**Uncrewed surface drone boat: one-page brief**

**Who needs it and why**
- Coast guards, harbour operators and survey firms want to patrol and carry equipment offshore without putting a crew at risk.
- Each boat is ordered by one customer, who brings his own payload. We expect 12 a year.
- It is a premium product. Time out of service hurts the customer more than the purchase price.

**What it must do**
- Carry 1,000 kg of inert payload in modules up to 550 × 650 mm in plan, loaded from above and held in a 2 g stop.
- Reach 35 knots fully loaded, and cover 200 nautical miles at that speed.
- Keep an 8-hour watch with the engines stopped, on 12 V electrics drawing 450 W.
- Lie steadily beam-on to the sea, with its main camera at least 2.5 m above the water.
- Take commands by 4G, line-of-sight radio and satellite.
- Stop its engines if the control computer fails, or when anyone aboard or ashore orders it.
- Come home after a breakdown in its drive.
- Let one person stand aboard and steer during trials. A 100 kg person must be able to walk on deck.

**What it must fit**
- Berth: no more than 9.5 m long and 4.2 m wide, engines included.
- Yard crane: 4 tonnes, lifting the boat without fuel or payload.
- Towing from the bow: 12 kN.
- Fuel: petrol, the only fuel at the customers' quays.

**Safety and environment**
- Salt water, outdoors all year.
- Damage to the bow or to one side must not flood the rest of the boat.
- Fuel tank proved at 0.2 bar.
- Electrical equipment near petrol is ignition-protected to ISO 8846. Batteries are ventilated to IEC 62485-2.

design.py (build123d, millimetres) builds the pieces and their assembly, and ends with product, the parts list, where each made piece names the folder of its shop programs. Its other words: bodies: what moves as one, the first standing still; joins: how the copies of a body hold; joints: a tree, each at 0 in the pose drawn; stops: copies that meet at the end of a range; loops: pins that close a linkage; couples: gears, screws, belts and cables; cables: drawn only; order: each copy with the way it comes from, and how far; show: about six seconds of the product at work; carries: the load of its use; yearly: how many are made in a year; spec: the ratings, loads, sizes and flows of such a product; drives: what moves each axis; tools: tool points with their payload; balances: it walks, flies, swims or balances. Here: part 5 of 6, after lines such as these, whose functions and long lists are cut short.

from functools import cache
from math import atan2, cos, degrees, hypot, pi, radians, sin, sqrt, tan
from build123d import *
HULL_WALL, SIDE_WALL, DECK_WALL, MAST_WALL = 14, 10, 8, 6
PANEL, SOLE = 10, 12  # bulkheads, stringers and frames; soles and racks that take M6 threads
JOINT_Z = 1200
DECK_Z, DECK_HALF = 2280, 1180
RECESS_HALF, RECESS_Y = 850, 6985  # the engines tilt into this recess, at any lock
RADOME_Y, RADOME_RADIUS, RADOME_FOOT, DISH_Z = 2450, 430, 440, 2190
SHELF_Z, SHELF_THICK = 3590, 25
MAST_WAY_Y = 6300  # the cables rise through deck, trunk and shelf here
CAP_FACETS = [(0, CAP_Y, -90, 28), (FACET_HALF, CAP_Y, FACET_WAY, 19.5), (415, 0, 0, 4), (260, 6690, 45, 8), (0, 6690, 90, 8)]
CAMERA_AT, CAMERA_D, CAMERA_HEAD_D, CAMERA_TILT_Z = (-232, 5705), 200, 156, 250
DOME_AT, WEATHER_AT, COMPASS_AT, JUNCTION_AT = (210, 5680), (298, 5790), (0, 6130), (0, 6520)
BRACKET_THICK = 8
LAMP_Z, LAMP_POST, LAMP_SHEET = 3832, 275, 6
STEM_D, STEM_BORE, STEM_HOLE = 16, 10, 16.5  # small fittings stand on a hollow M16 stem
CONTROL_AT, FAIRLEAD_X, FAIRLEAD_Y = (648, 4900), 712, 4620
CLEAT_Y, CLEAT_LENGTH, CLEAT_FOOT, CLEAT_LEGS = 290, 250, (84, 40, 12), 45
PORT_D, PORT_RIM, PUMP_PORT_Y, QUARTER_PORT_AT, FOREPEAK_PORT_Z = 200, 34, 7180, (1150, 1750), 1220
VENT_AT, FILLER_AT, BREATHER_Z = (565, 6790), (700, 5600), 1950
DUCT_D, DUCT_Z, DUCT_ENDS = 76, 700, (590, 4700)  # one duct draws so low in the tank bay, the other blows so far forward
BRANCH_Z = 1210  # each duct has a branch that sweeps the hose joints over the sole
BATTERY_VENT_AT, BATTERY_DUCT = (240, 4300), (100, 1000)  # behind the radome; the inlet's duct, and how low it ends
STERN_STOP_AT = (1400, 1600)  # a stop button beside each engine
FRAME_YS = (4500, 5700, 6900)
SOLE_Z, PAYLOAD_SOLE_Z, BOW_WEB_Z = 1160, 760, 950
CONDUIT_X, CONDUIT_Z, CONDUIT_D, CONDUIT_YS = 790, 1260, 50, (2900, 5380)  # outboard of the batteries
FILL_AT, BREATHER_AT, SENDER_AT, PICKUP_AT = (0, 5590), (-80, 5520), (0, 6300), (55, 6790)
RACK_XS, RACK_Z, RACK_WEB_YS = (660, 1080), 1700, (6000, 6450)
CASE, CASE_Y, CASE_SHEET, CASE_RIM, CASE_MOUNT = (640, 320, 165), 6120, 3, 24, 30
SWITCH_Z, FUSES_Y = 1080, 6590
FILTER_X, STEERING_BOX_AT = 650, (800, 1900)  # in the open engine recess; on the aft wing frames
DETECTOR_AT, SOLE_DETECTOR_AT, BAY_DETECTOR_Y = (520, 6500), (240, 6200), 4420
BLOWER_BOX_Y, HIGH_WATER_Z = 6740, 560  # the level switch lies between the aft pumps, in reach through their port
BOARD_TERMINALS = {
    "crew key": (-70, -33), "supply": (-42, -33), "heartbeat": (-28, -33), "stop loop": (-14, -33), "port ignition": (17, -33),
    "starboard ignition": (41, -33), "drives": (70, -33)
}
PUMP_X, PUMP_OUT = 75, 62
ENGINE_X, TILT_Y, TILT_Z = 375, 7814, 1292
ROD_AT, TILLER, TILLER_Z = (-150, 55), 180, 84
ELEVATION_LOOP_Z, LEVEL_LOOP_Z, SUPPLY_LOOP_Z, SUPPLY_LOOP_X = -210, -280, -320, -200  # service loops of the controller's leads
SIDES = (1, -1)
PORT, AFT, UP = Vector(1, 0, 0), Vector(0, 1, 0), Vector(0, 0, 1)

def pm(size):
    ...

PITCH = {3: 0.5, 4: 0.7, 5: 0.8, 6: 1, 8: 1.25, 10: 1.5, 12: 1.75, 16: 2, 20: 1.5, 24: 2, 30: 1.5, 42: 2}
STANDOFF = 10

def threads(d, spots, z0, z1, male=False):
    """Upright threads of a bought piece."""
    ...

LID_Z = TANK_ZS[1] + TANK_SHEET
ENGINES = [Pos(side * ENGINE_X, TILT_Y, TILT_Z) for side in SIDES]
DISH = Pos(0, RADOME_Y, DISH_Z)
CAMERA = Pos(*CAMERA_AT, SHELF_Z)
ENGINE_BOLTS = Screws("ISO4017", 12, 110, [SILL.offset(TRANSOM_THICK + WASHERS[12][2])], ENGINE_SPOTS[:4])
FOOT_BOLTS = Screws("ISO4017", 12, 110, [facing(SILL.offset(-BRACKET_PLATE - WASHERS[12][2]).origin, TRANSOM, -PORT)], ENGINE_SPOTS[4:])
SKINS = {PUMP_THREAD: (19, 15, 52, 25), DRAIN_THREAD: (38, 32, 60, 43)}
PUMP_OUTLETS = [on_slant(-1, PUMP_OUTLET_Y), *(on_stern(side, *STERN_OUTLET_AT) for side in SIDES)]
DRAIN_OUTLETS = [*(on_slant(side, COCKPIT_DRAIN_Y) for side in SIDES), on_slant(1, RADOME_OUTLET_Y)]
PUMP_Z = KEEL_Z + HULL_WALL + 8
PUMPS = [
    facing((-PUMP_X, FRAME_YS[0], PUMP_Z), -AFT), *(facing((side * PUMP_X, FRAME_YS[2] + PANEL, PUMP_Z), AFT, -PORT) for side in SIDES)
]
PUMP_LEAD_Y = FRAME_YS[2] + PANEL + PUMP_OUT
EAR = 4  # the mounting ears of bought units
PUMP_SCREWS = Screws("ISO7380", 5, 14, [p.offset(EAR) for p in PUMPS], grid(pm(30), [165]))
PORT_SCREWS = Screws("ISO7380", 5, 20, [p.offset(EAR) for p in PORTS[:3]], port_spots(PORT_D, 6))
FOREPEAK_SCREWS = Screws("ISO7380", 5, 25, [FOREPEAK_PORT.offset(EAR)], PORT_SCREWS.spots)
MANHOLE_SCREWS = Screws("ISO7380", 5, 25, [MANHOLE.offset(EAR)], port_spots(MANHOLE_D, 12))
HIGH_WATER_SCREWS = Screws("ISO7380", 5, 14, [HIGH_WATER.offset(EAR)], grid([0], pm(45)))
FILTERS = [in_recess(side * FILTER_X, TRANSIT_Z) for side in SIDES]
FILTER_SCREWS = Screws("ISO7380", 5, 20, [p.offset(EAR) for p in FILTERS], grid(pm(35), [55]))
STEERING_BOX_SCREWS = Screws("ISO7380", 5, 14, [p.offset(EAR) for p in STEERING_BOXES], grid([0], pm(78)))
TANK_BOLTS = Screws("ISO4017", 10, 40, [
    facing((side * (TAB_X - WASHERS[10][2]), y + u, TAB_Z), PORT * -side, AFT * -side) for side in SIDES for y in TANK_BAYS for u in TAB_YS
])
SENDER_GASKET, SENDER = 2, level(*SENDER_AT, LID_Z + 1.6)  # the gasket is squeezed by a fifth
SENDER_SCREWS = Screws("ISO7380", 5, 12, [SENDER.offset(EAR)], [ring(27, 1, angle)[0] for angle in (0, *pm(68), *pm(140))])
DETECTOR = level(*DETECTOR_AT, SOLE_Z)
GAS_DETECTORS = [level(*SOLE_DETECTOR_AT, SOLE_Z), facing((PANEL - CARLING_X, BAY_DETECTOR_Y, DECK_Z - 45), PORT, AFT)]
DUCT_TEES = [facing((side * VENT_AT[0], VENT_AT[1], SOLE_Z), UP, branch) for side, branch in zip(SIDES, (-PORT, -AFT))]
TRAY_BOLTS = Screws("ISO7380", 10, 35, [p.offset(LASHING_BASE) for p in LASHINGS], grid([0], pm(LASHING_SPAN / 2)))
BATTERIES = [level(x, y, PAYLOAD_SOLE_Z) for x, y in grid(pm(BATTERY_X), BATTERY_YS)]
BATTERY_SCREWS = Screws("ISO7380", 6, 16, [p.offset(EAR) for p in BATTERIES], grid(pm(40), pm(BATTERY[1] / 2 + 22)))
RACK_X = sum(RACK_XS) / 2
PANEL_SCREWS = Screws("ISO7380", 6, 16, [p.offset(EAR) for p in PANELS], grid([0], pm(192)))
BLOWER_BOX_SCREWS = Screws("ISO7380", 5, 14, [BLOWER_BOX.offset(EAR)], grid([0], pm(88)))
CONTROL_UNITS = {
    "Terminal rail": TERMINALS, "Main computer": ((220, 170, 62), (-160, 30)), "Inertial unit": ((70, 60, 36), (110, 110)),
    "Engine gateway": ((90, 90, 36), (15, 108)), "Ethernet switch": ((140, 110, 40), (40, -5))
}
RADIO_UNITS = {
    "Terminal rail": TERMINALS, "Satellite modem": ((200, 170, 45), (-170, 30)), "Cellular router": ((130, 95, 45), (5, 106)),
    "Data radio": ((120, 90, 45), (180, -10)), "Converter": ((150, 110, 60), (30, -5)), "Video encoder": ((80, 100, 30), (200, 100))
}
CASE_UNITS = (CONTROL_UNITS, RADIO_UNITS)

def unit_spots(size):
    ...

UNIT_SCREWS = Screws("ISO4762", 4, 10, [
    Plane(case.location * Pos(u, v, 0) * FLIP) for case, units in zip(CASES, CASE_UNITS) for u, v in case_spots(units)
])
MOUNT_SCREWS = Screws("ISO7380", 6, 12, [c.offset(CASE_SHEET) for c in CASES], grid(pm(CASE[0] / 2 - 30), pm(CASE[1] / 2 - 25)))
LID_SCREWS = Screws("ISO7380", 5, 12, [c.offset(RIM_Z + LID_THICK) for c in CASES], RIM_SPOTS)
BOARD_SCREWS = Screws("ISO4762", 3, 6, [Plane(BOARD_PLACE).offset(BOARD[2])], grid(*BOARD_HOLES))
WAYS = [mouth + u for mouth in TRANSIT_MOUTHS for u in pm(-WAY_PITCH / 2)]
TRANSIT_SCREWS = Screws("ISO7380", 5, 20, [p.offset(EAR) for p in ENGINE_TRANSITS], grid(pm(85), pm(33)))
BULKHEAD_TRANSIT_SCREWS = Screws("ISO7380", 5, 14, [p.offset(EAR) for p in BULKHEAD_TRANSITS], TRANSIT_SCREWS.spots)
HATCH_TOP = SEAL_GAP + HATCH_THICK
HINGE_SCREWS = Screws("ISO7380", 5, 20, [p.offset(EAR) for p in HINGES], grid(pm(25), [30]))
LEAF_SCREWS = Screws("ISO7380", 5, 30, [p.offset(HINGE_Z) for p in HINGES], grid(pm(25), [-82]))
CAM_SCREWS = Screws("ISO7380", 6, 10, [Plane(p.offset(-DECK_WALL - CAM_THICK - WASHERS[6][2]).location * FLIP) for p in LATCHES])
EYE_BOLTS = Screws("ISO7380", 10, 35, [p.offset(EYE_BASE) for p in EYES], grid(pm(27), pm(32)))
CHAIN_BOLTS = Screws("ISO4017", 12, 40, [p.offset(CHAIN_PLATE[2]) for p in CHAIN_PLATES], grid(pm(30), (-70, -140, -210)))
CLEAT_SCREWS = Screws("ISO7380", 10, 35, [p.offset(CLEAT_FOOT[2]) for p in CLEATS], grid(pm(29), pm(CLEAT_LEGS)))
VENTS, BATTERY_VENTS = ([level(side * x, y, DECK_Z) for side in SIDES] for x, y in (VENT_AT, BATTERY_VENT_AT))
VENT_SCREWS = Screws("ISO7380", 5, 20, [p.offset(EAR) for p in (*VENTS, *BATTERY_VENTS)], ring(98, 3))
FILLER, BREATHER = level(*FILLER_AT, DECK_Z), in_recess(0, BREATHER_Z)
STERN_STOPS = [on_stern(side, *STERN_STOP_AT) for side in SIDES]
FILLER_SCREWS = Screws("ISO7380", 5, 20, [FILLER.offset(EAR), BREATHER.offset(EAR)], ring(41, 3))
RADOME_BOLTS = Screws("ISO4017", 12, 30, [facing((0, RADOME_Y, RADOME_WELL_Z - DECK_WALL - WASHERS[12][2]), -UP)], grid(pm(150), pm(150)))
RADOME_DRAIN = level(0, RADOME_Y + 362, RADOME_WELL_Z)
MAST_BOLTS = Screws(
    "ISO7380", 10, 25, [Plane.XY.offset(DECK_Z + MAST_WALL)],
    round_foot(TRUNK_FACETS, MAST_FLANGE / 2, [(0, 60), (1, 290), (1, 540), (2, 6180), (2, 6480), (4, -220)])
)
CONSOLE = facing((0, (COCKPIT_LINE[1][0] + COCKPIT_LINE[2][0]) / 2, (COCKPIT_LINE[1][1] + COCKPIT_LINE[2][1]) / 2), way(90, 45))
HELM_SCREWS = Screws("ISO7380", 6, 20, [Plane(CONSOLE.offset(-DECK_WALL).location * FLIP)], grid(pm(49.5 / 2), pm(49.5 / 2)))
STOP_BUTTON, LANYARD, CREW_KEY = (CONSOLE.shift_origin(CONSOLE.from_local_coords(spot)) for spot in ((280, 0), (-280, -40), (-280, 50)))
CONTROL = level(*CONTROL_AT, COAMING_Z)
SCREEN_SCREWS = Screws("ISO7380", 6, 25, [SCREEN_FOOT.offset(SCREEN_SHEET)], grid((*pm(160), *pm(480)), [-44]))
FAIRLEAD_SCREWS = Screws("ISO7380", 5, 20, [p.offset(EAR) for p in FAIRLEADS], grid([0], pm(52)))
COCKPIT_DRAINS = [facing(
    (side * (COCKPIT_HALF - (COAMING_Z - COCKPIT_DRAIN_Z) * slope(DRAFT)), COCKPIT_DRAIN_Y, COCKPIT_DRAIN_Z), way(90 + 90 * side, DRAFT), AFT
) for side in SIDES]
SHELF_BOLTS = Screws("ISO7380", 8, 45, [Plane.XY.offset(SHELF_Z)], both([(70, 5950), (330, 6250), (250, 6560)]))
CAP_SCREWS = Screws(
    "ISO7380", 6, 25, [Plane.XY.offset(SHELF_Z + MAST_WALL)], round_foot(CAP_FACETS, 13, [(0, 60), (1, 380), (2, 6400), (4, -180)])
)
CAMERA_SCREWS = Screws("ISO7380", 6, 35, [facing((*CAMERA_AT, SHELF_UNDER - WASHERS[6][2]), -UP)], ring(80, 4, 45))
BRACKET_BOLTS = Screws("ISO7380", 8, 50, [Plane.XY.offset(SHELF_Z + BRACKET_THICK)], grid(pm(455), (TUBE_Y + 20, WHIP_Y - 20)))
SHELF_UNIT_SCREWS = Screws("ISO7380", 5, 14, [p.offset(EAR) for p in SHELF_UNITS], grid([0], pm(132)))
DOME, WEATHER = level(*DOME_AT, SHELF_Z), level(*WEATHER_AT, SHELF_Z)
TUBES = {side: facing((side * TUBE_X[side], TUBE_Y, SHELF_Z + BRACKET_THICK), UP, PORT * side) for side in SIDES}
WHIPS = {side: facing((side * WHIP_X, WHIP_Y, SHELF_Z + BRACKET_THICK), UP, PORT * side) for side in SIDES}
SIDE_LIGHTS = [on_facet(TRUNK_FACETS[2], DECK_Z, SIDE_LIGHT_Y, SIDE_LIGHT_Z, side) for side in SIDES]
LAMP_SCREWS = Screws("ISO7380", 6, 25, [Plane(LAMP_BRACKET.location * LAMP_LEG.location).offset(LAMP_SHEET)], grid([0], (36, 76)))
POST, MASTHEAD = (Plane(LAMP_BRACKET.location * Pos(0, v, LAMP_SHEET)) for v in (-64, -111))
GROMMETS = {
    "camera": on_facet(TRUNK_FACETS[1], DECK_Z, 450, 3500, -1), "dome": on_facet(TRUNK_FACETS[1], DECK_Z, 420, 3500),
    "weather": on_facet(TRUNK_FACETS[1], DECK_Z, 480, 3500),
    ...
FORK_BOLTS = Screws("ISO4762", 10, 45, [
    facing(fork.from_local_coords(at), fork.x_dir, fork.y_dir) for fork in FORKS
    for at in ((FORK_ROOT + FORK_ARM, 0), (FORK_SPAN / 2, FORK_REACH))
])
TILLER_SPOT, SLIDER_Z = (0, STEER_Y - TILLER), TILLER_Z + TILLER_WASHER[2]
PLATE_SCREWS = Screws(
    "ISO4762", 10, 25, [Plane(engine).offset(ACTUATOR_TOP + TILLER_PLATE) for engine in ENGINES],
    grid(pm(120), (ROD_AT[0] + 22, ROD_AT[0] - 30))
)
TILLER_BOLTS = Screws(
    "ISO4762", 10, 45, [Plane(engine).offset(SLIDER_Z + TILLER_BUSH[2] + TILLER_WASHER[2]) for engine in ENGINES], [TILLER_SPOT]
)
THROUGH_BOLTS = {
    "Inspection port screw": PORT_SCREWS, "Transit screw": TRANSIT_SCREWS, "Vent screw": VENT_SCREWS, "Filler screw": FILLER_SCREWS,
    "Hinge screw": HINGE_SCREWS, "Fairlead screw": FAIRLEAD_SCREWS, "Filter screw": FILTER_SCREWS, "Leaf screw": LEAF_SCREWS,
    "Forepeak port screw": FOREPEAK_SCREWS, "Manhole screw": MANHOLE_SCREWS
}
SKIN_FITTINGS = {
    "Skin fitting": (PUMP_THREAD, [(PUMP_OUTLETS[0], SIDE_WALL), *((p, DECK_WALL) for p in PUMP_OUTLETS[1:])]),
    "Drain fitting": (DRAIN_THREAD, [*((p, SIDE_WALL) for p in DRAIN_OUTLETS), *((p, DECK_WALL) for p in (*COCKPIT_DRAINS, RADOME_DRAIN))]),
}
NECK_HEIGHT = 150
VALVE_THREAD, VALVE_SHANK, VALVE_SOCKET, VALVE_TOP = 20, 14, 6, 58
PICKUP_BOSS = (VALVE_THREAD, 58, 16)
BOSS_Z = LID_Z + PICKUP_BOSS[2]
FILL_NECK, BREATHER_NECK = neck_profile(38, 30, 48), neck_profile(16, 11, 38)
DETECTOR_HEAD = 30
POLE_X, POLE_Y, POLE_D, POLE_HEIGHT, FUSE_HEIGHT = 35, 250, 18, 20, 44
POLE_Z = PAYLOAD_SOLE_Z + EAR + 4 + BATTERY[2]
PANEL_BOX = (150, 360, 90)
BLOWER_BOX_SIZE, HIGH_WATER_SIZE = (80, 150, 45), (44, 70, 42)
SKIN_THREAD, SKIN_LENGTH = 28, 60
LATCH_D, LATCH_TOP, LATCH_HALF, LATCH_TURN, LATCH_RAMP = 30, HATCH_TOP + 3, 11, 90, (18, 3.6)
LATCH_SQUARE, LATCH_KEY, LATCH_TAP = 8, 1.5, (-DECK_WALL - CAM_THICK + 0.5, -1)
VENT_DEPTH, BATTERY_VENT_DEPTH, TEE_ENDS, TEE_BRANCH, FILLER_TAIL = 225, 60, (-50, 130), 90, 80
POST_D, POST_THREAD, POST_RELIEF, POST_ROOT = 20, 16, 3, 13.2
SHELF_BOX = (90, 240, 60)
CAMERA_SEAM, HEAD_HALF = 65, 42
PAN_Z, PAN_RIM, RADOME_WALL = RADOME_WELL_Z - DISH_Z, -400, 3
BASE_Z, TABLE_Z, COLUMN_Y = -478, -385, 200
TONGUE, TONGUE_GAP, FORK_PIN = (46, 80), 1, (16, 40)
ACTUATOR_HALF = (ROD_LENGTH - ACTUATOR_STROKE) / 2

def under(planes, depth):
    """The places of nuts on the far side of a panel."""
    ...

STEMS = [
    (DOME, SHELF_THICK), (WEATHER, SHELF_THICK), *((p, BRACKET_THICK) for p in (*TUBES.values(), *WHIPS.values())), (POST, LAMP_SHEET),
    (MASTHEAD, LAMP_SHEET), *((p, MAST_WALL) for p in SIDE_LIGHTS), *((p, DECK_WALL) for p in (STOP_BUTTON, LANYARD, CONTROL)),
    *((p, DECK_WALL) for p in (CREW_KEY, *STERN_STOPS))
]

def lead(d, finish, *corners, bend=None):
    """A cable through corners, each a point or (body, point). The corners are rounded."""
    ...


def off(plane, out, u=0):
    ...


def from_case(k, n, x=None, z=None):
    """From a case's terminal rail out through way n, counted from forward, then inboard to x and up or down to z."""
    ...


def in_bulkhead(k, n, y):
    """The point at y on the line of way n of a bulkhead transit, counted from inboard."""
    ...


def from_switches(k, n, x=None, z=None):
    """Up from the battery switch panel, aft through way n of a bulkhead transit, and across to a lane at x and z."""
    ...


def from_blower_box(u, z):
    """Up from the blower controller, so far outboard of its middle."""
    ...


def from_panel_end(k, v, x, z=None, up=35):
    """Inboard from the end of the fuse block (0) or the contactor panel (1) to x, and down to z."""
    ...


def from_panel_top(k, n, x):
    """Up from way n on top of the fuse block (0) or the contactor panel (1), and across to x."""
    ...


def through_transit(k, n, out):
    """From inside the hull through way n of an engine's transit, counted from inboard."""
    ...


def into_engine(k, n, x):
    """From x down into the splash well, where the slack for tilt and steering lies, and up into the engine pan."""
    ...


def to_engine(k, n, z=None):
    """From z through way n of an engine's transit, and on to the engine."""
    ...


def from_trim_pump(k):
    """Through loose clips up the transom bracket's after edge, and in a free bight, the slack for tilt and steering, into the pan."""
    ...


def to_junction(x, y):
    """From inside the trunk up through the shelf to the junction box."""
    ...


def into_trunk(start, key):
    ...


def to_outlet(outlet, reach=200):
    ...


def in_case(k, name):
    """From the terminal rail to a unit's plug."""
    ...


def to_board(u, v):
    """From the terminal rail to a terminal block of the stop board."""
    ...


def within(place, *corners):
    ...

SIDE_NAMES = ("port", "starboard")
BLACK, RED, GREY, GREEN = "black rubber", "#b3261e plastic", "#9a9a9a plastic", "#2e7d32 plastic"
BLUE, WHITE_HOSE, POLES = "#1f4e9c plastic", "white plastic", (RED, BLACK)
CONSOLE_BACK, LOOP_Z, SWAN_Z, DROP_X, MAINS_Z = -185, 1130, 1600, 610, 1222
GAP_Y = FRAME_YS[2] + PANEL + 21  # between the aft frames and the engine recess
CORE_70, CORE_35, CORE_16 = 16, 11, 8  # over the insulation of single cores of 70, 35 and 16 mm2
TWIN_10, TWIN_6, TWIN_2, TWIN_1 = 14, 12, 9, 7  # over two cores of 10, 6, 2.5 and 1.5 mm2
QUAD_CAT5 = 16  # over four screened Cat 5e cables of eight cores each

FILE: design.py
def power_cables():
    out = []
    # Each pole of each battery to the switch panel
    for k, battery in enumerate(BATTERIES):
        side, aft = SIDES[k // 2], k % 2
        for u, top, finish in zip(pm(POLE_X), (FUSE_HEIGHT, POLE_HEIGHT), POLES):
            x, y, high, turn = battery.origin.X + u, battery.origin.Y + POLE_Y, 1230 - 35 * aft, FRAME_YS[0] - 25 - 40 * aft
            low, end = 915 - side * u / 2, side * 135 - u / 2
            out.append(lead(
                CORE_70, finish, (x, y, POLE_Z + top), (x, y, high), (x, turn, high), (x, turn, low), (end, turn, low),
                (end, turn, SWITCH_Z - PANEL_BOX[0] / 2)
            ))
    for n, finish in enumerate(POLES):
        x, v = 90 - 25 * n, 5 + 25 * n
        out += [
            # House feed to the fuse block, and from there the port steering's feed to the contactor panel and the converter's
            lead(
                CORE_70, finish, *from_switches(0, 2 - n, x, MAINS_Z + 25), (x, 6400 + 20 * n, MAINS_Z + 25),
                *from_panel_end(0, v, 580, MAINS_Z + 25)[::-1], bend=56
            ),
            lead(CORE_35, finish, *from_panel_end(0, -v - 15, DROP_X, 1290), *from_panel_end(1, -v - 15, -DROP_X, 1290)[::-1]),
            lead(CORE_16, finish, *from_panel_top(0, 2 + n, -620 + 30 * n), *from_case(1, 23 - n, -620 + 30 * n, 1878 + 14 * n)[::-1]),
        ]
        for k, side in enumerate(SIDES):
            x, box_x = side * (135 + 25 * n), side * (STEERING_BOX_AT[0] - 20 + 40 * n)
            out += [
                # Starter pair, and the steering's supply
                lead(CORE_70, finish, *from_switches(k, 3 + n, x, MAINS_Z), (x, 6400, MAINS_Z), *to_engine(k, n, MAINS_Z), bend=56),
                lead(
                    CORE_16, finish, *from_panel_top(1, 2 * k + n, box_x)[: 3 - k], (box_x, 6740, STEERING_BOX_AT[1]),
                    (box_x, FRAME_YS[2] - 56, STEERING_BOX_AT[1])
                ),
            ]
    for k, side in enumerate(SIDES):
        pump, vent = PUMPS[k + 1].origin, VENTS[k].origin
        out += [
            # Blower, from its controller; aft bilge pump, from its unswitched way
            lead(
                TWIN_1, BLACK, *from_blower_box(20 * k, 2070 + 14 * k), (side * 440, BLOWER_BOX_Y - 25, 2070 + 14 * k),
                (side * 440, vent.Y, DECK_Z - 130), (vent.X - side * 54, vent.Y, DECK_Z - 130)
            ),
            lead(
                TWIN_1, BLACK, *from_switches(k, 5, side * 190, 1250), (side * 190, 5950, 1250), (side * 190, 6400, 1275),
                (side * 140, 6700, 1260), (side * 140, GAP_Y, 1260), (side * 140, GAP_Y, 950), (pump.X, PUMP_LEAD_Y, 800),
                (pump.X, PUMP_LEAD_Y, PUMP_Z + 150)
            ),
        ]
    pump = PUMPS[0].origin
    return [
        *out,
        # High-water switch and forward bilge pump, both unswitched; the supplies of the blower controller and the two cases
        lead(
            TWIN_1, BLACK, *from_switches(1, 2, -105, 1250), (-105, 6820, 1250), (0, GAP_Y + 5, 1250),
            (0, GAP_Y + 5, HIGH_WATER_Z + HIGH_WATER_SIZE[1] / 2)
        ),
        lead(TWIN_1, BLACK, *((pump.X, pump.Y - PUMP_OUT, z) for z in (SWITCH_Z - PANEL_BOX[0] / 2, PUMP_Z + 150))),
        # The starboard steering's feed, from its engine's start battery to the contactor panel
        lead(
            TWIN_10, BLACK, *from_switches(1, 1, -50, MAINS_Z + 25), (-50, 6250, MAINS_Z + 25), (-50, 6450, 1292), (-580, 6450, 1292),
            (-580, 6450, RACK_Z + 35), *from_panel_end(1, 5, -580)[::-1], bend=56
        ),
        lead(TWIN_2, RED, *from_panel_top(0, 7, RACK_X + 60)[:2], *from_blower_box(60, 1948)[::-1]),
        lead(TWIN_2, RED, *from_panel_end(0, -60, 630, up=70), *from_case(0, 23, 630)[::-1]),
        lead(TWIN_2, RED, *from_panel_top(0, 4, -540), *from_case(1, 21, -540, 1906)[::-1]),
        # Bonding wires from tank and filler to the negative bar
        lead(5, GREEN, (SENDER_AT[0] + 42, SENDER_AT[1], LID_Z), (SENDER_AT[0] + 42, SENDER_AT[1], 1600), *from_panel_top(0, 0, 500)[::-1]),
        lead(5, GREEN, off(FILLER, -30, -19), off(FILLER, -30, -100), (600, 5660, 1864), *from_panel_top(0, 1, 600)[::-1]),
    ]


def hoses():
    pump, swan = PUMPS[0].origin, to_outlet(PUMP_OUTLETS[0], 155)[0]
    neck, (low, forward) = LID_Z + BREATHER_NECK[0][0][1], DUCT_ENDS
    crest = off(BREATHER, -200)
    out = [
        # Fill hose; the breather's rises to a swan neck under the deck, and falls from there to the tank
        lead(48, BLACK, (*FILL_AT, LID_Z + NECK_HEIGHT), (*FILL_AT, 1550), (*FILLER_AT, 1900), off(FILLER, -FILLER_TAIL)),
        lead(
            22, BLACK, (*BREATHER_AT, neck), (*BREATHER_AT, 1800), (-200, 6600, DECK_Z - 60), (0, crest.Y, DECK_Z - 60), crest,
            off(BREATHER, -FILLER_TAIL)
        ),
        # The port blower draws from the after end of the petrol's room and the starboard one blows into its forward end, both over the
        # sole and under it
        *(lead(DUCT_D, GREY, off(vent, -VENT_DEPTH), off(tee, TEE_ENDS[1])) for vent, tee in zip(VENTS, DUCT_TEES)),
        lead(DUCT_D, GREY, off(DUCT_TEES[0], TEE_ENDS[0]), (*VENT_AT, low)),
        lead(DUCT_D, GREY, off(DUCT_TEES[1], TEE_ENDS[0]), (-VENT_AT[0], VENT_AT[1], DUCT_Z), (-VENT_AT[0], forward, DUCT_Z)),
        lead(
            DUCT_D, GREY, off(DUCT_TEES[1], BRANCH_Z - SOLE_Z, TEE_BRANCH), (-VENT_AT[0], 6000, BRANCH_Z), (-500, 5800, JOINT_Z + 45),
            (-500, forward, JOINT_Z + 45)
        ),
        # Air falls to the batteries through the starboard vent, and leaves with their hydrogen through the port one
        lead(BATTERY_DUCT[0], GREY, off(BATTERY_VENTS[1], -BATTERY_VENT_DEPTH), off(BATTERY_VENTS[1], BATTERY_DUCT[1] - DECK_Z)),
        # The forward bilge pump's discharge rises in a loop, so that the sea can't run back
        lead(
            24, WHITE_HOSE, (pump.X, pump.Y - 140, PUMP_Z + 30), (pump.X, 4275, PUMP_Z + 30), (pump.X, 4275, 830), (swan.X, 4275, 830),
            (swan.X, 4275, SWAN_Z), (swan.X, swan.Y, SWAN_Z), *to_outlet(PUMP_OUTLETS[0], 155)
        ),
        # The radome's well has a drain of its own
        lead(48, WHITE_HOSE, *to_outlet(RADOME_DRAIN, 220)[::-1], (785, 3110, 1405), *to_outlet(DRAIN_OUTLETS[2], 230)),
    ]
    for k, side in enumerate(SIDES):
        pump, outlet, port = PUMPS[k + 1].origin, PUMP_OUTLETS[k + 1], lambda u: off(FILTERS[k], 60, -side * u)
        inside, outside = through_transit(k, 5, 60)
        out += [
            # Cockpit drain, and the aft bilge pump's discharge
            lead(48, WHITE_HOSE, off(COCKPIT_DRAINS[k], -SKIN_LENGTH), *to_outlet(DRAIN_OUTLETS[k], 180)),
            lead(
                24, WHITE_HOSE, (pump.X, pump.Y + 140, PUMP_Z + 30), (pump.X, 7150, PUMP_Z + 30), (pump.X, 7150, 820), (side * 200, GAP_Y, 820),
                (side * 200, GAP_Y, SWAN_Z), (outlet.origin.X, GAP_Y, SWAN_Z), *to_outlet(outlet)
            ),
            # Fuel: pickup to filter, filter to engine
            lead(
                16, GREY, (side * PICKUP_AT[0], PICKUP_AT[1], BOSS_Z + VALVE_TOP), (side * PICKUP_AT[0], PICKUP_AT[1], 1560),
                (side * 250, 6640, 1560), inside, outside, port(-50), bend=48
            ),
            lead(16, GREY, port(50), port(110), *into_engine(k, 3, side * (FILTER_X + 110))),
        ]
    return out


def cables():
    """Hoses have two clamps at each end and leads a cleat every 400 mm, which are left out"""
    out = [*power_cables(), *hoses()]
    for k, side in enumerate(SIDES):
        name, x = SIDE_NAMES[k], side * ENGINE_X
        box_side = lambda at_x, up: (side * at_x, FRAME_YS[2] - 28, STEERING_BOX_AT[1] + up)
        inside, outside = through_transit(k, 3, 110)
        out += [
            # Engine harness
            lead(12, BLACK, *from_case(0, 18 + k, z=1430 - 30 * k), (x + side * WAYS[2], 6560, 1430 - 30 * k), *to_engine(k, 2)),
            # Steering: CAN to the connection box, and its lead to the actuator
            lead(
                6, BLACK, *from_case(0, 20 + k, 480 - 20 * k, 2025 + 15 * k), (side * 480, 6560, 2025 + 15 * k), box_side(480, 40),
                box_side(STEERING_BOX_AT[0] - 42.5, 40)
            ),
            lead(
                16, BLACK, box_side(STEERING_BOX_AT[0] - 42.5, -30), box_side(abs(inside.X), -30), box_side(abs(inside.X), -445), outside,
                (outside.X, RECESS_Y + 150, LOOP_Z + 40), (x + 300, 7380, LOOP_Z + 40),
                *within(ENGINES[k], *((f"{name} actuator", (ACTUATOR_HALF + u, ROD_AT[0] - 52, ROD_AT[1] - 8)) for u in (110, 30))), bend=70
            ),
            # Trim pump
            lead(TWIN_10, BLACK, *from_trim_pump(k), bend=80),
            # Stop button on the stern, and the side light
            lead(
                6, RED, *from_case(0, 17 - k, 260 - 20 * k), (260 - 20 * k, GAP_Y, 1680 + 15 * k),
                (side * STERN_STOP_AT[0], GAP_Y, 1680 + 15 * k), off(STERN_STOPS[k], -120), off(STERN_STOPS[k], -DECK_WALL - 12)
            ),
            lead(
                6, BLACK, off(SIDE_LIGHTS[k], -MAST_WALL - 12), off(SIDE_LIGHTS[k], -120), (side * 100, MAST_WAY_Y, 3200),
                *to_junction(side * 100, 0)[1:]
            ),
        ]
        # Antenna feeders down the trunk to the radio case
        for n, (kind, plane) in enumerate((("tube", TUBES[side]), ("whip", WHIPS[side]))):
            down = (-30 - 20 * (2 * k + n), MAST_WAY_Y + 60)
            out.append(lead(
                6, BLACK, *into_trunk(off(plane, -BRACKET_THICK - 12), (kind, side)), (*down, 3300), (*down, 1950),
                *from_case(1, 13 + 2 * k + n, down[0])[::-1]
            ))
        # Satellite terminal through the conduit, and the wiring inside the case
        x = side * CONDUIT_X
        out.append(lead(
            TWIN_2, BLACK, *from_case(1, 1 - k, z=1290 + 20 * k), (x, FRAME_YS[1] + 100, CONDUIT_Z),
            (x, CONDUIT_YS[0] - 100, CONDUIT_Z), (side * 5, RADOME_Y, 1400), (side * 5, RADOME_Y, DISH_Z + BASE_Z - 8)
        ))
        out += [lead(TWIN_6 if unit == "Converter" else 6, BLACK, *in_case(k, unit)) for unit in list(CASE_UNITS[k])[1:]]
    lamp_y = lambda plane, key: off(GROMMETS[key], (GROMMETS[key].origin.Y - plane.origin.Y) / cos(radians(CAP_FACETS[0][3])))
    forward = lambda n, y: [*from_case(0, n, z=1600 - 15 * n), (DROP_X, y, 1600 - 15 * n)]
    out += [
        # From the control case: control head, helm, stop button, lanyard, crew key, battery switches, the payload bay's detector
        lead(6, BLACK, *forward(0, CONTROL_AT[1]), (*CONTROL_AT, 1900), off(CONTROL, -DECK_WALL - 12)),
        lead(6, BLACK, *forward(1, 4640), off(CONSOLE, CONSOLE_BACK), CONSOLE.origin),
        *(
            lead(6, RED, *forward(2 + n, 4620 - 20 * n), off(plane, CONSOLE_BACK), off(plane, -DECK_WALL - 12))
            for n, plane in enumerate((STOP_BUTTON, LANYARD, CREW_KEY))
        ),
        lead(6, BLACK, *forward(5, 4800), *from_switches(0, 0)[::-1]),
        lead(
            6, BLACK, *forward(6, 4850), (DROP_X, 4760, 1400), (-29, 4760, 1330), *(in_bulkhead(1, 0, y) for y in (4640, BAY_DETECTOR_Y)),
            (-29, BAY_DETECTOR_Y, GAS_DETECTORS[1].origin.Z), off(GAS_DETECTORS[1], DETECTOR_HEAD)
        ),
        # Fuel level sensor, the two detectors of the petrol's room, blower controller, mast harness, contactor coils
        lead(6, BLACK, *from_case(0, 8, z=1480), (*SENDER_AT, 1480), off(SENDER, 24)),
        lead(6, BLACK, *from_case(0, 9, DETECTOR_AT[0], 1365), (*DETECTOR_AT, 1365), off(DETECTOR, DETECTOR_HEAD)),
        lead(6, BLACK, *from_case(0, 15, 560, 1450), (*SOLE_DETECTOR_AT, 1450), off(GAS_DETECTORS[0], DETECTOR_HEAD)),
        lead(6, BLACK, *from_case(0, 22, 570, 1950), (570, 6520, 1950), *from_blower_box(40, 1950)[::-1]),
        lead(14, BLACK, *from_case(0, 13, 0), (0, MAST_WAY_Y, 2000), *to_junction(0, 0)[1:]),
        lead(TWIN_1, RED, *from_case(0, 14, z=1310), *from_panel_end(1, 30, -DROP_X, 1310)[::-1]),
        # Between the cases: 24 V for the camera, four Ethernet cables in one sheath, and the radio's stop contact
        *(
            lead(d, finish, *from_case(0, n, z=1330), *from_case(1, n, z=1330)[::-1], bend=56)
            for n, d, finish in ((10, TWIN_2, BLACK), (11, QUAD_CAT5, BLUE), (12, TWIN_1, RED))
        ),
        # To the mast's junction box: both cameras, weather sensor, both lamps, compass
        lead(6, BLACK, *into_trunk(Vector(*CAMERA_AT, SHELF_Z + 8), "camera"), *to_junction(-40, -40)),
        lead(6, BLACK, *into_trunk(off(DOME, -SHELF_THICK - 12), "dome"), *to_junction(35, -40)),
        lead(6, BLACK, *into_trunk(off(WEATHER, -SHELF_THICK - 12), "weather"), *to_junction(65, -30)),
        lead(
            5, BLACK, off(MASTHEAD, -LAMP_SHEET - 12), lamp_y(MASTHEAD, "masthead"), off(GROMMETS["masthead"], -50), (-70, 6100, 3790),
            (-70, JUNCTION_AT[1], 3790), to_junction(-70, 0)[-1]
        ),
        lead(
            5, BLACK, off(POST, LAMP_POST + 20), lamp_y(POST, "post"), off(GROMMETS["post"], -50), (-20, 6100, 3810),
            (-20, JUNCTION_AT[1], 3810), to_junction(-20, 0)[-1]
        ),
        lead(
            6, BLACK, (18, COMPASS_AT[1], SHELF_Z + SHELF_BOX[2]), (18, COMPASS_AT[1], 3770), (18, JUNCTION_AT[1], 3770),
            to_junction(18, 0)[-1]
        ),
        # Stop board
        *(lead(5, RED, *to_board(*spot)) for spot in BOARD_TERMINALS.values()),
        # In the camera: slip ring to driver, driver to tilt motor and head
        lead(3, BLACK, *within(CAMERA, *(
            ("camera pan", p) for p in ((0, 0, CAMERA_SEAM + 1), (0, 0, 110), (0, 45, 110), (0, 45, CAMERA_SEAM + 20))
        ))),
        lead(3, BLACK, *within(CAMERA, *(
            ("camera pan", p) for p in ((30, 45, CAMERA_SEAM + 20), (30, 45, 110), (58, 0, 110), (58, 0, CAMERA_TILT_Z - 21))
        ))),
        lead(2.5, BLACK, *within(
            CAMERA, *(("camera pan", p) for p in ((-30, 45, CAMERA_SEAM + 20), (-30, 45, 110), (-50, 0, 110), (-50, 0, CAMERA_TILT_Z))),
            ("camera head", (-22, 0, CAMERA_TILT_Z))
        ), bend=8),
        # In the pedestal: azimuth motor, rotary joint to controller, the two upper motors, transceiver. The three leads that cross
        # the elevation axis hang in service loops, one under the other
        lead(5, BLACK, *within(DISH, *(
            ("hull", p) for p in ((185, 0, -455), (225, 0, -455), (225, 0, -515), (11, 0, -515), (11, 0, BASE_Z - 8))
        ))),
        lead(6, BLACK, *within(
            DISH, ("azimuth", (0, 0, TABLE_Z + 14)), ("azimuth", (0, 0, SUPPLY_LOOP_Z)), ("azimuth", (SUPPLY_LOOP_X, 70, SUPPLY_LOOP_Z)),
            ("elevation", (-100, 70, -120)), ("elevation", (-100, 70, -52))
        )),
        lead(5, BLACK, *within(
            DISH, ("azimuth", (0, 150, -170)), ("azimuth", (0, 120, -170)), ("azimuth", (0, 120, LEVEL_LOOP_Z)),
            ("elevation", (-80, 20, LEVEL_LOOP_Z)), ("elevation", (-80, 20, -52))
        )),
        lead(5, BLACK, *within(
            DISH, ("cross-level", (10, 95, -73)), ("cross-level", (10, 95, ELEVATION_LOOP_Z)),
            ("elevation", (-115, 40, ELEVATION_LOOP_Z)), ("elevation", (-115, 40, -52))
        )),
        lead(5, BLACK, *within(DISH, *(("elevation", p) for p in ((-100, 0, 52), (-100, 0, 100), (100, 0, 100), (100, 0, 52))))),
    ]
    return out


# ---------------------------------------------------------------- The product
def one(*names):
    return [f"{name}-1" for name in names]


def copies(name, count, first=1):
    return [f"{name}-{k}" for k in range(first, first + (count if isinstance(count, int) else len(count)))]


def nth(k, *names):
    return [f"{name}-{k + 1}" for name in names]


def made(material, finish, *names, **more):
    return {name: {
        "folder": name.lower().replace(" ", "_").replace("-", "_"), "material": material, "finish": finish, **more
    } for name in names}


def bought(what, material, finish, grams=None, **more):
    return {"bought": what, "material": material, "finish": finish, **({"grams": grams} if grams else {}), **more}


def unit(what, parts):
    """The parts of one bought unit: material, finish, grams and, if it has any, threads."""
    return {name: bought(what, *spec[:3], **({"threads": spec[3]} if len(spec) > 3 else {})) for name, spec in parts.items()}


def standard(what):
    return {"bought": what, "material": STAINLESS, "finish": "stainless steel"}


def stemmed(panel):
    return threads(STEM_D, [(0, 0)], 0, -panel - 12, male=True)


def axial(d, start, end, male=False):
    return {"male": male, "d": d, "pitch": PITCH[d], "from": list(start), "to": list(end)}


def joined(kind, pieces, *others):
    return [[a, b, kind] for a in pieces for b in others]


def paired(kind, pieces, others):
    return [[a, b, kind] for a, b in zip(pieces, others)]


def put(names, come_from=UP, travel=150):
    return {"put": list(names), "from": [round(v, 5) for v in come_from], "travel": travel}


def first(*names):
    return {"put": list(names)}


def driven(names, places, travel=60):
    """Steps for screws, nuts or fittings, each coming along its own axis."""
    ways = {}
    for name, place in zip(names, places):
        ways.setdefault(tuple(round(v, 5) + 0 for v in (place if isinstance(place, Plane) else Plane(place)).z_dir), []).append(name)
    return [put(together, axis, travel) for axis, together in ways.items()]


def screwed(name, part=slice(None)):
    screws = SCREWS[name]
    return driven(copies(name, screws)[part], screws.places[part], screws.length + 15)


def flange_nuts(name):
    before = list(THROUGH_BOLTS)[: list(THROUGH_BOLTS).index(name)]
    return copies("Flange nut", THROUGH_BOLTS[name], 1 + sum(len(THROUGH_BOLTS[other]) for other in before))


def bolted(name, part=slice(None)):
    """Screws through a shell, then their flange nuts."""
    return [*screwed(name, part), *driven(flange_nuts(name)[part], THROUGH_BOLTS[name].beyond(0)[part], 15)]


def skin_fittings(name, *numbers):
    planes = [SKIN_FITTINGS[name][1][n][0] for n in numbers]
    return [
        *driven([f"{name}-{n + 1}" for n in numbers], planes, 70), *driven([f"{name} nut-{n + 1}" for n in numbers], under(planes, 0), 60)
    ]


def nutted(d, places, start=1):
    return [step for kind in ("Washer", "Nut") for step in driven(copies(f"{kind} M{d}", places, start), places, 25)]


def stem_nuts(*numbers):
    return driven([f"Stem nut-{n + 1}" for n in numbers], [under([STEMS[n][0]], 0)[0] for n in numbers], 16)


def group(name, *steps):
    return {"group": name, "steps": list(steps)}


def hinge(name, on, moves, at, axis, span=None, **more):
    return {
        "name": name, "type": "hinge", "on": on, "moves": moves, "at": list(at), "axis": list(axis),
        **({"range": list(span)} if span else {}), **more
    }


def slide(name, on, moves, at, axis, span, **more):
    return hinge(name, on, moves, at, axis, span, **more) | {"type": "slide"}


def drive(joint, by, rated, peak, speed, brake=False):
    return {"joint": joint, "by": by, "rated": rated, "peak": peak, "speed": speed, "brake": brake}


LAMINATE, THERMOSET, MARINE_ALLOY, STAINLESS = "phenolic laminate", "bakelite", "aluminium 5052-H32", "stainless steel 316"
ALLOY, CASTING, STEEL, BRONZE, EPDM = "aluminium 6061-T6", "aluminium A356", "alloy steel 42CrMo4", "phosphor bronze", "rubber EPDM"
HARD_STAINLESS = "stainless steel 420"
DECK_GREY, HULL_GREY, MAST_GREY, BILGE = "#97939f plastic", "#5d6470 plastic", "#6d6e7c plastic", "#7a5a48 plastic"  # gelcoat
WHITE, DARK, BRIGHT, ENGINE_GREY = "#eef1f6 plastic", "#1c1d21 plastic", "stainless steel", "#3b3f47 paint"

# A screw with no lock nut has thread lock, or a nylon patch where it passes ABS, ASA or PC. Sealant locks the nuts of stems and fittings.
SCREWS = {
    "Tray bolt, thread lock": TRAY_BOLTS, "Sender screw, thread lock": SENDER_SCREWS, "Tank bolt": TANK_BOLTS,
    "Filter screw": FILTER_SCREWS, "Filler screw": FILLER_SCREWS, "Pump screw, nylon patch": PUMP_SCREWS,
    "Vent screw": VENT_SCREWS, "Battery box screw, thread lock": BATTERY_SCREWS, "Panel screw, nylon patch": PANEL_SCREWS,
    "Connection box screw, nylon patch": STEERING_BOX_SCREWS, "Lid screw, thread lock": LID_SCREWS,
    "Mount screw, thread lock": MOUNT_SCREWS, "Unit screw, thread lock": UNIT_SCREWS, "Board screw, thread lock": BOARD_SCREWS,
    "Hinge screw": HINGE_SCREWS, "Leaf screw": LEAF_SCREWS, "Eye bolt, thread lock": EYE_BOLTS,
    "Cleat screw, thread lock": CLEAT_SCREWS, "Windscreen screw": SCREEN_SCREWS, "Helm screw, thread lock": HELM_SCREWS,
    "Fairlead screw": FAIRLEAD_SCREWS, "Mast bolt, thread lock": MAST_BOLTS, "Shelf bolt": SHELF_BOLTS,
    "Cap screw, thread lock": CAP_SCREWS, "Bracket bolt": BRACKET_BOLTS, "Lamp bracket screw": LAMP_SCREWS,
    "Shelf unit screw, nylon patch": SHELF_UNIT_SCREWS, "Camera screw, thread lock": CAMERA_SCREWS,
    "Radome bolt, nylon patch": RADOME_BOLTS, "Engine bolt": ENGINE_BOLTS, "Fork bolt, thread lock": FORK_BOLTS,
    "Tiller plate screw, thread lock": PLATE_SCREWS, "Tiller bolt, thread lock": TILLER_BOLTS, "Transit screw": TRANSIT_SCREWS,
    "Inspection port screw": PORT_SCREWS, "Lower engine bolt, thread lock": FOOT_BOLTS, "Chain plate bolt": CHAIN_BOLTS,
    "Cam screw, thread lock": CAM_SCREWS, "Forepeak port screw": FOREPEAK_SCREWS, "Manhole screw": MANHOLE_SCREWS,
    "High-water switch screw, nylon patch": HIGH_WATER_SCREWS, "Blower controller screw, nylon patch": BLOWER_BOX_SCREWS,
    "Bulkhead transit screw, thread lock": BULKHEAD_TRANSIT_SCREWS,
}
LID_THREAD = {"d": PORT_D - 16, "pitch": 4, "from": [0, 0, EAR], "to": [0, 0, -14]}
UNIT_RATINGS = {
    "Terminal rail": ("fused terminal rail with keyed plugs and four RJ45 couplers, 96 ways", 1300),
    "Main computer": ("fanless marine computer 12 V 60 W", 3600), "Inertial unit": ("inertial navigation unit 12 V 3 W", 250),
    "Engine gateway": ("engine CAN gateway 12 V 3 W", 350), "Ethernet switch": ("8-port PoE Ethernet switch 12 V 10 W", 700),
    "Satellite modem": ("satellite modem 24 V 35 W", 1700),
    "Cellular router": ("4G router 12 V 10 W, with antenna sockets", 550),
    "Data radio": ("line-of-sight data radio 12 V 30 W, with antenna sockets and stop output", 650),
    "Converter": ("DC converter 12 V to 24 V 15 A", 1300), "Video encoder": ("video encoder 12 V 6 W", 300),
}
OUTBOARD = {
    "Transom bracket": (CASTING, ENGINE_GREY, 20000), "Swivel bracket": (CASTING, ENGINE_GREY, 12000),
    "Trim cylinder": (CASTING, ENGINE_GREY, 9000), "Trim rod": (HARD_STAINLESS, "chrome", 3200), "Trim pin": (HARD_STAINLESS, BRIGHT, 1000),
    "Steering yoke": (STAINLESS, ENGINE_GREY, 10000, threads(10, [TILLER_SPOT], TILLER_Z, TILLER_Z - 24)),
    "Engine leg": (CASTING, ENGINE_GREY, 34000), "Gearcase": (CASTING, ENGINE_GREY, 20000),
    "Engine pan": (CASTING, ENGINE_GREY, 8000), "Engine cowl": ("ASA", "#4b505a plastic", 12000),
    "Powerhead": (CASTING, "#2a2a2c paint", 125000), "Crankshaft": (STEEL, "steel", 26000),
    "Propeller shaft": (HARD_STAINLESS, BRIGHT, 4500), "Taper roller bearing": ("bearing steel 100Cr6", "steel", 300),
    "Lip seal": ("rubber NBR", BLACK, 20),
    "Port propeller": (STAINLESS, BRIGHT, 7000), "Starboard propeller": (STAINLESS, BRIGHT, 7000),
}
TERMINAL = {
    "Radome": ("ASA", WHITE, 7000), "Radome base": ("ASA", WHITE, 8000, threads(12, RADOME_BOLTS.spots, PAN_Z, PAN_Z + 23)),
    "Isolator": (EPDM, BLACK, 150), "Pedestal base": (ALLOY, "aluminium", 4000),
    "Rotary joint with slip ring": (ALLOY, "brass", 400), "Azimuth bearing": ("bearing steel 100Cr6", "steel", 260),
    "Turntable": (ALLOY, "#c9ccd0 paint", 6500), "Counterweight": ("mild steel S235", "black paint", 3750),
    "Cross-level bearing": ("bearing steel 100Cr6", "steel", 80),
    "Cross-level beam": (ALLOY, "aluminium", 1700), "Elevation frame": (ALLOY, "#c9ccd0 paint", 1800),
    "Reflector": (MARINE_ALLOY, "white paint", 1900), "Feed horn": (ALLOY, "white paint", 450),
    "Transceiver": (ALLOY, "#c9ccd0 paint", 3600), "Pedestal controller": (ALLOY, "#55585e paint", 3600),
    "Dish motor with encoder": (ALLOY, "black paint", 450),
    **{f"{axis} motor pulley": (STAINLESS, "steel", 70) for axis in ("Azimuth", "Cross-level", "Elevation")},
    **{f"{axis} belt 5M": ("rubber CR", BLACK, 30) for axis in ("Azimuth", "Cross-level", "Elevation")},
}
PAN_TILT = {
    "Camera base": (CASTING, "#dfe7ee paint", 1500, threads(6, CAMERA_SCREWS.spots, 0, 14)), "Pan motor": (ALLOY, "black paint", 600),
    "Pan motor output": (ALLOY, "aluminium", 220), "Pan bearing": ("bearing steel 100Cr6", "steel", 250),
    "Camera yoke": (CASTING, "#dfe7ee paint", 1900), "Camera driver": ("PC", "green plastic", 90),
    "Tilt motor": (ALLOY, "black paint", 160), "Tilt motor output": (STAINLESS, "steel", 15),
    "Tilt bearing": (STAINLESS, "steel", 20), "Camera head": (CASTING, "#dfe7ee paint", 600),
    "Camera window": ("PC", "#0b0b0d plastic", 120), "Zoom camera": (ALLOY, "black paint", 380),
}

pieces = {
    **made(THERMOSET, HULL_GREY, "Centre hull", "Port side hull", "Starboard side hull"),
    **made(THERMOSET, DECK_GREY, "Deck", "Splash well", "Cockpit", "Mast cap"),
    **made(THERMOSET, MAST_GREY, "Mast trunk"),
    **made(THERMOSET, BILGE, "Collision bulkhead", "Port sheer clamp", "Starboard sheer clamp"),
    **made(LAMINATE, "#55565f paint", "Mast shelf"),
    **made(LAMINATE, "#97939f paint", "Payload hatch", "Wing hatch"),
    **made(
        LAMINATE, BILGE, "Transom core", "Bow bulkhead", "Payload bulkhead", "Tank bulkhead", "Cradle bulkhead", "Aft bulkhead",
        "Wing frame", "Bow keelson", "Payload keelson", "Bow stringer", "Payload frame", "Bow girder", "Hatch carling", "Wing bulkhead"
    ),
    **made(
        LAMINATE, BILGE, *(f"{run} {bay} stringer" for run in ("Inner", "Outer") for bay in ("payload", "tank", "aft")), "Payload sole",
        "Forward sole", "Aft sole", "Tank bearer", "Tank shim", "Rack web", "Equipment rack"
    ),
    **made("cork", "#c4c0b8 plastic", "Fore non-slip panel", "Aft non-slip panel"),
    **made("foam", BLACK, "Payload hatch seal", "Wing hatch seal", "Case seal", "Radome seal"),
    **made("PVC", "#c8703c plastic", "Conduit"),
    **made(MARINE_ALLOY, "aluminium", "Tank shell", "Tank end", "Tank baffle", "Tank top", "Tank tab", "Payload tray"),
    **made(MARINE_ALLOY, "black paint", "Control case", "Radio case", "Case rim", "Case lid"),  # painted to shed 100 W
    **made(ALLOY, "aluminium", "Fill neck", "Breather neck", "Fuel pickup"),
    **made(ALLOY, "aluminium", "Pickup boss", threads=threads(VALVE_THREAD, [(0, 0)], 0, PICKUP_BOSS[2])),
    **made(MARINE_ALLOY, "#7d7d8a paint", "Windscreen frame"),
    **made("acrylic", "clear", "Windscreen pane"),
    **made(
        STAINLESS, BRIGHT, "Eye base", "Lifting eye", "Eye backing plate", "Cleat backing plate", "Mast backing ring",
        "Port antenna bracket", "Starboard antenna bracket", "Lamp bracket", "Tiller plate", "Tiller washer", "Tiller bush", "Fork spacer",
        "Steering shaft", "Chain plate", "Engine backing plate"
    ),
    **made(STAINLESS, BRIGHT, "Lamp post", threads=[
        axial(STEM_D, (0, 0, z0), (0, 0, z1), True) for z0,
        z1 in ((-POST_RELIEF, -POST_THREAD), (LAMP_POST + POST_RELIEF, LAMP_POST + POST_THREAD))
    ]),
    **made(ALLOY, "black anodised aluminium", "Steering fork"),
    **made(BRONZE, "bronze", "Tiller slider"),
    **made("FR4", "green plastic", "Stop board"),
    **{name: standard(screws.name) for name, screws in SCREWS.items()},
    "Tank washer": standard("ISO7089 M10"), "Tank nut": standard("ISO7040 M10"), "Washer M12": standard("ISO7089 M12"),
    "Engine nut": standard("ISO7040 M12"), "Chain plate washer": standard("ISO7089 M12"), "Chain plate nut": standard("ISO7040 M12"),
    "Cam washer": standard("ISO7089 M6"),
    "Stem nut": standard("ISO4035 M16"), "Fork pin": standard("ISO2338 {}x{}".format(*FORK_PIN)),
    "Standoff": standard(f"STANDOFF M3x{STANDOFF}"),
    **{f"{name} M{d}": standard(f"{norm} M{d}") for name, norm in (("Washer", "ISO7089"), ("Nut", "ISO7040")) for d in (6, 8)},
    "Flange nut": bought("flange lock nut DIN 6926 M5", STAINLESS, BRIGHT, threads=threads(5, [(0, 0)], 0, 7.1)),
    "Nut plate": bought("bonding fastener, M10 nut on a 38 mm disc", STAINLESS, BRIGHT, threads=threads(10, [(0, 0)], 0, 11)),
    **{
        name: bought("rubber D fender 48 x 36, by the metre", EPDM, "#17181c rubber")
        for name in ("Port rail", "Starboard rail", "Nose rail")
    },
    **{
        f"{side} buoyancy foam": bought("two-part closed-cell foam, 35 kg/m3", "foam", "#e3d9a8 plastic", 24700)
        for side in ("Port", "Starboard")
    },
    **{
        f"{frame} bond": bought("gap-filling epoxy resin adhesive, by the cartridge", "resin", "#d9d4c0 plastic")
        for frame in ("Wing bulkhead", "Wing frame", "Bow bulkhead", "Payload frame", "Girder", "Eye plate")
    },
    **{
        f"{side} seam flange": bought("biaxial glass tape and epoxy resin, by the metre", "resin", "#d9d4c0 plastic")
        for side in ("Port", "Starboard")
    },
    "Tank pad": bought("rubber edge channel for a 10 mm panel, by the metre", "rubber NBR", BLACK),
    "Lashing eye": bought("forged pad eye for two M10, 20 kN", STAINLESS, BRIGHT),
    "Fuel level sensor": bought("fuel level sender 12 V, SAE flange, ignition-protected to ISO 8846", STAINLESS, BRIGHT, 450),
    "Sender gasket": bought("SAE five-hole sender gasket", "rubber NBR", BLACK),
    "Anti-siphon valve": bought(
        "anti-siphon valve M20x1.5 with bonded seal, 10 mm pickup socket and hose barb", ALLOY, "aluminium", 50,
        threads=threads(VALVE_THREAD, [(0, 0)], 0, -VALVE_SHANK, True)
    ),
    "Fuel filter": bought("water-separating petrol filter with shut-off valve", CASTING, "white paint", 1400),
    "Deck filler": bought("deck filler for 38 mm hose", STAINLESS, BRIGHT),
    "Tank breather": bought("hooded tank breather for 16 mm hose, with flame screen", STAINLESS, BRIGHT),
    "Vapour detector": bought(
        "petrol vapour detector 12 V 1 W, ignition-protected", STAINLESS, BRIGHT, 400, threads=threads(STEM_D, [(0, 0)], 0, -SOLE, True)
    ),
    "Gas detector": bought(
        "catalytic detector for petrol vapour and hydrogen 12 V 1 W, ignition-protected", STAINLESS, BRIGHT, 150,
        threads=threads(STEM_D, [(0, 0)], 0, -SOLE, True)
    ),
    "Blower controller": bought("ignition-protected CAN output module 12 V, 2 x 10 A with current sensing", "PC V0", DARK, 400),
    "High-water switch": bought("ignition-protected bilge level switch 12 V", "ABS", WHITE, 120),
    "Battery vent": bought("baffled vent for 100 mm duct", "ASA", DECK_GREY), "Duct tee": bought("flanged tee for 76 mm duct", "PVC", GREY),
    "Drain plug": bought("captive drain plug with its socket for a 25 mm hole", STAINLESS, BRIGHT),
    **unit("round watertight hatch 450 mm, quarter-turn lid on an O-ring", {
        f"Manhole {part}": ("ASA", DECK_GREY, None) for part in ("ring", "lid")
    }),
    "Bilge pump": bought("ignition-protected bilge pump 12 V 60 W with level switch", "ABS", WHITE, 1100),
    **{name: bought(
        f"skin fitting M{d}x2 for {SKINS[d][0]} mm hose", STAINLESS, BRIGHT, threads=threads(d, [(0, 0)], 0, -SKIN_THREAD, True)
    ) for name, (d, places) in SKIN_FITTINGS.items()},
    **{
        f"{name} nut": bought(f"back nut M{d}x2", STAINLESS, BRIGHT, threads=threads(d, [(0, 0)], 0, 10))
        for name, (d, places) in SKIN_FITTINGS.items()
    },
    "Scupper": bought("transom drain tube 25 mm with non-return flap", STAINLESS, BRIGHT),
    **unit(
        "screw-in inspection port 200 mm with O-ring",
        {f"Inspection port {part}": ("ASA", DECK_GREY, None, [LID_THREAD | {"male": part == "lid"}]) for part in ("ring", "lid")}
    ),
    "Vent with blower": bought("baffled vent with ignition-protected blower 12 V 40 W", "ASA", DECK_GREY, 1000),
    "Battery box": bought("battery box for a front-terminal battery", "PP", DARK),
    "Battery strap": bought("38 mm webbing strap with buckle", "fabric", "black fabric", 150),
    "Battery": bought("AGM front-terminal battery 12 V 200 Ah", "ABS", "#59647a plastic", 60000),
    "Terminal fuse": bought("battery terminal clamp with 300 A fuse and boot", "PC V0", RED, 150),
    "Battery switch panel": bought(
        "ignition-protected remote battery switches for house, port start and starboard start, with charge isolators, main fuses, "
        "an 80 A way for the starboard steering and four unswitched ways 12 V 500 A", "PC V0", DARK, 4500
    ),
    "Fuse block": bought("ignition-protected fuse block 12 V 250 A, 12 ways", "PC V0", DARK, 2200),
    "Contactor panel": bought(
        "two ignition-protected contactors 12 V 100 A, each with its own input, suppressed and fused coil, and fused way", "PC V0", DARK, 2300
    ),
    "Steering connection box": bought("ignition-protected steering connection box 12 V 60 A", "PC V0", "#c9ccd0 plastic", 600),
    "Rubber mount": bought(
        "rubber mount 25 x 30, M6", EPDM, BLACK, 35,
        threads=[*threads(6, [(0, 0)], 0, -SOLE, True), *threads(6, [(0, 0)], CASE_MOUNT, CASE_MOUNT - 12)]
    ),
    **unit("gas-tight cable transit, 180 x 44 clear, with split inserts and blanks for 8 ways", {
        "Cable transit": ("PA6-GF30", DARK, None), "Cable transit insert": ("rubber FKM", BLACK, None)
    }),
    **unit("gas-tight flanged cable transit, 3 x 44 clear, with split inserts and blanks for 6 ways", {
        "Engine transit": ("PA6-GF30", DARK, None), "Bulkhead transit": ("PA6-GF30", DARK, None),
        "Round transit insert": ("rubber FKM", BLACK, None)
    }),
    "Conduit seal": bought("split duct seal for a 46 mm bore and one 9 mm cable", "rubber NBR", BLACK),
    "Grommet": bought("cable grommet for a 12 mm hole", EPDM, BLACK),
    **{
        name: bought(what, ALLOY, "#33363c paint", grams, threads=threads(4, unit_spots((CONTROL_UNITS | RADIO_UNITS)[name][0]), 0, 10))
        for name, (what, grams) in UNIT_RATINGS.items()
    },
    **unit(
        "locking hinge 76 mm that latches open at its stop, 45 N m",
        {"Hinge foot": (STAINLESS, BRIGHT, None), "Hinge leaf": (STAINLESS, BRIGHT, None)}
    ),
    **unit("quarter-turn compression latch M30x1.5", {
        "Latch body": (STAINLESS, BRIGHT, None, threads(LATCH_D, [(0, 0)], HATCH_TOP, -DECK_WALL + 0.1, True)),
        "Latch spindle": (STAINLESS, BRIGHT, None, threads(CAM_SCREWS.d, [(0, 0)], *LATCH_TAP))
    }),
    "Latch nut": bought("back nut M30x1.5", STAINLESS, BRIGHT, threads=threads(LATCH_D, [(0, 0)], 0, 6)),
    "Latch cam": bought("ramped latch cam, 8 mm square drive", STAINLESS, BRIGHT),
    **{
        f"{end} cleat": bought(f"open-base cleat {CLEAT_LENGTH} mm for four M10, 24 kN to ISO 15084", STAINLESS, "blackened steel")
        for end in ("Bow", "Stern")
    },
    "Fairlead": bought("closed fairlead", "PA6", DARK),
    **unit(
        "electric helm 12 V with position encoder and wheel, ignition-protected to ISO 8846",
        {"Helm unit": (CASTING, "black paint", 2200, threads(6, HELM_SCREWS.spots, 0, 15)), "Helm wheel": (STAINLESS, BRIGHT, 1200)}
    ),
    **unit(
        "electronic throttle and shift control 12 V with neutral lock, ignition-protected to ISO 8846",
        {"Engine control head": (CASTING, "#6d6e7c paint", 1300, stemmed(DECK_WALL)), "Engine control lever": (STAINLESS, BRIGHT, 250)}
    ),
    "Emergency stop button": bought(
        "emergency stop button IP67, normally closed, ignition-protected to ISO 8846", "PA6", RED, 90, threads=stemmed(DECK_WALL)
    ),
    "Crew key switch": bought(
        "key switch IP67, normally open, key trapped when on, ignition-protected to ISO 8846", "PA6", DARK, 60, threads=stemmed(DECK_WALL)
    ),
    "Lanyard switch": bought(
        "lanyard stop switch IP67, normally closed, ignition-protected to ISO 8846", "PA6", DARK, 50, threads=stemmed(DECK_WALL)
    ),
    **{
        k: v for side, length in (("Port", "short"), ("Starboard", "long")) for k,
        v in unit(f"collinear 4G antenna on a {length} mount", {
            f"{side} tube mount": (STAINLESS, "#4a4c55 paint", 600, stemmed(BRACKET_THICK)),
            f"{side} tube antenna": ("ASA", "#b9c4d6 plastic", 900)
        }).items()
    },
    **{
        k: v for side, band in (("Port", "UHF"), ("Starboard", "VHF")) for k,
        v in unit(f"{band} whip antenna on a 1 inch 14 mount", {
            f"{side} whip mount": (STAINLESS, BRIGHT, 450, stemmed(BRACKET_THICK)), f"{side} whip antenna": ("ASA", "#7f8594 plastic", 450)
        }).items()
    },
    **unit("dome camera 12 V 6 W IP67", {
        "Dome camera": (CASTING, "#eef1f6 paint", 1000, stemmed(SHELF_THICK)), "Dome camera window": ("PC", "#0b0b0d plastic", 150)
    }),
    "Weather sensor": bought("ultrasonic weather sensor 12 V 1 W on its post", "ASA", WHITE, 500, threads=stemmed(SHELF_THICK)),
    **unit("all-round LED lamp 12 V 2 W", {
        "All-round lamp": ("PC", DARK, 90, threads(STEM_D, [(0, 0)], 0, 20)), "All-round lamp lens": ("PC", "#e9e7e0 plastic", 40)
    }),
    "Masthead lamp": bought("masthead LED lamp 12 V 3 W", "PC", DARK, 220, threads=stemmed(LAMP_SHEET)),
    "Port side light": bought("red LED side light 12 V 2 W", "PC", "#4a0f16 plastic", 200, threads=stemmed(MAST_WALL)),
    "Starboard side light": bought("green LED side light 12 V 2 W", "PC", "#0c1f18 plastic", 200, threads=stemmed(MAST_WALL)),
    "Satellite compass": bought("two-antenna GNSS compass 12 V 3 W", "ASA", WHITE, 900),
    "Mast junction box": bought("junction box IP67 with terminals", "PC V0", "#c9ccd0 plastic", 700),
    **unit("pan-tilt marine camera 24 V 30 W IP67, geared stepper motors with encoders", PAN_TILT),
    **unit("stabilised satellite terminal 24 V 150 W, 0.62 m dish, brushless motors with encoders", TERMINAL),
    **unit(
        "outboard motor V6 184 kW, 30 inch leg, 1.85:1 bevel gearbox, twin hydraulic trim cylinder with angle sensor, crank encoder; "
        "left-hand to port, right-hand to starboard", OUTBOARD
    ),
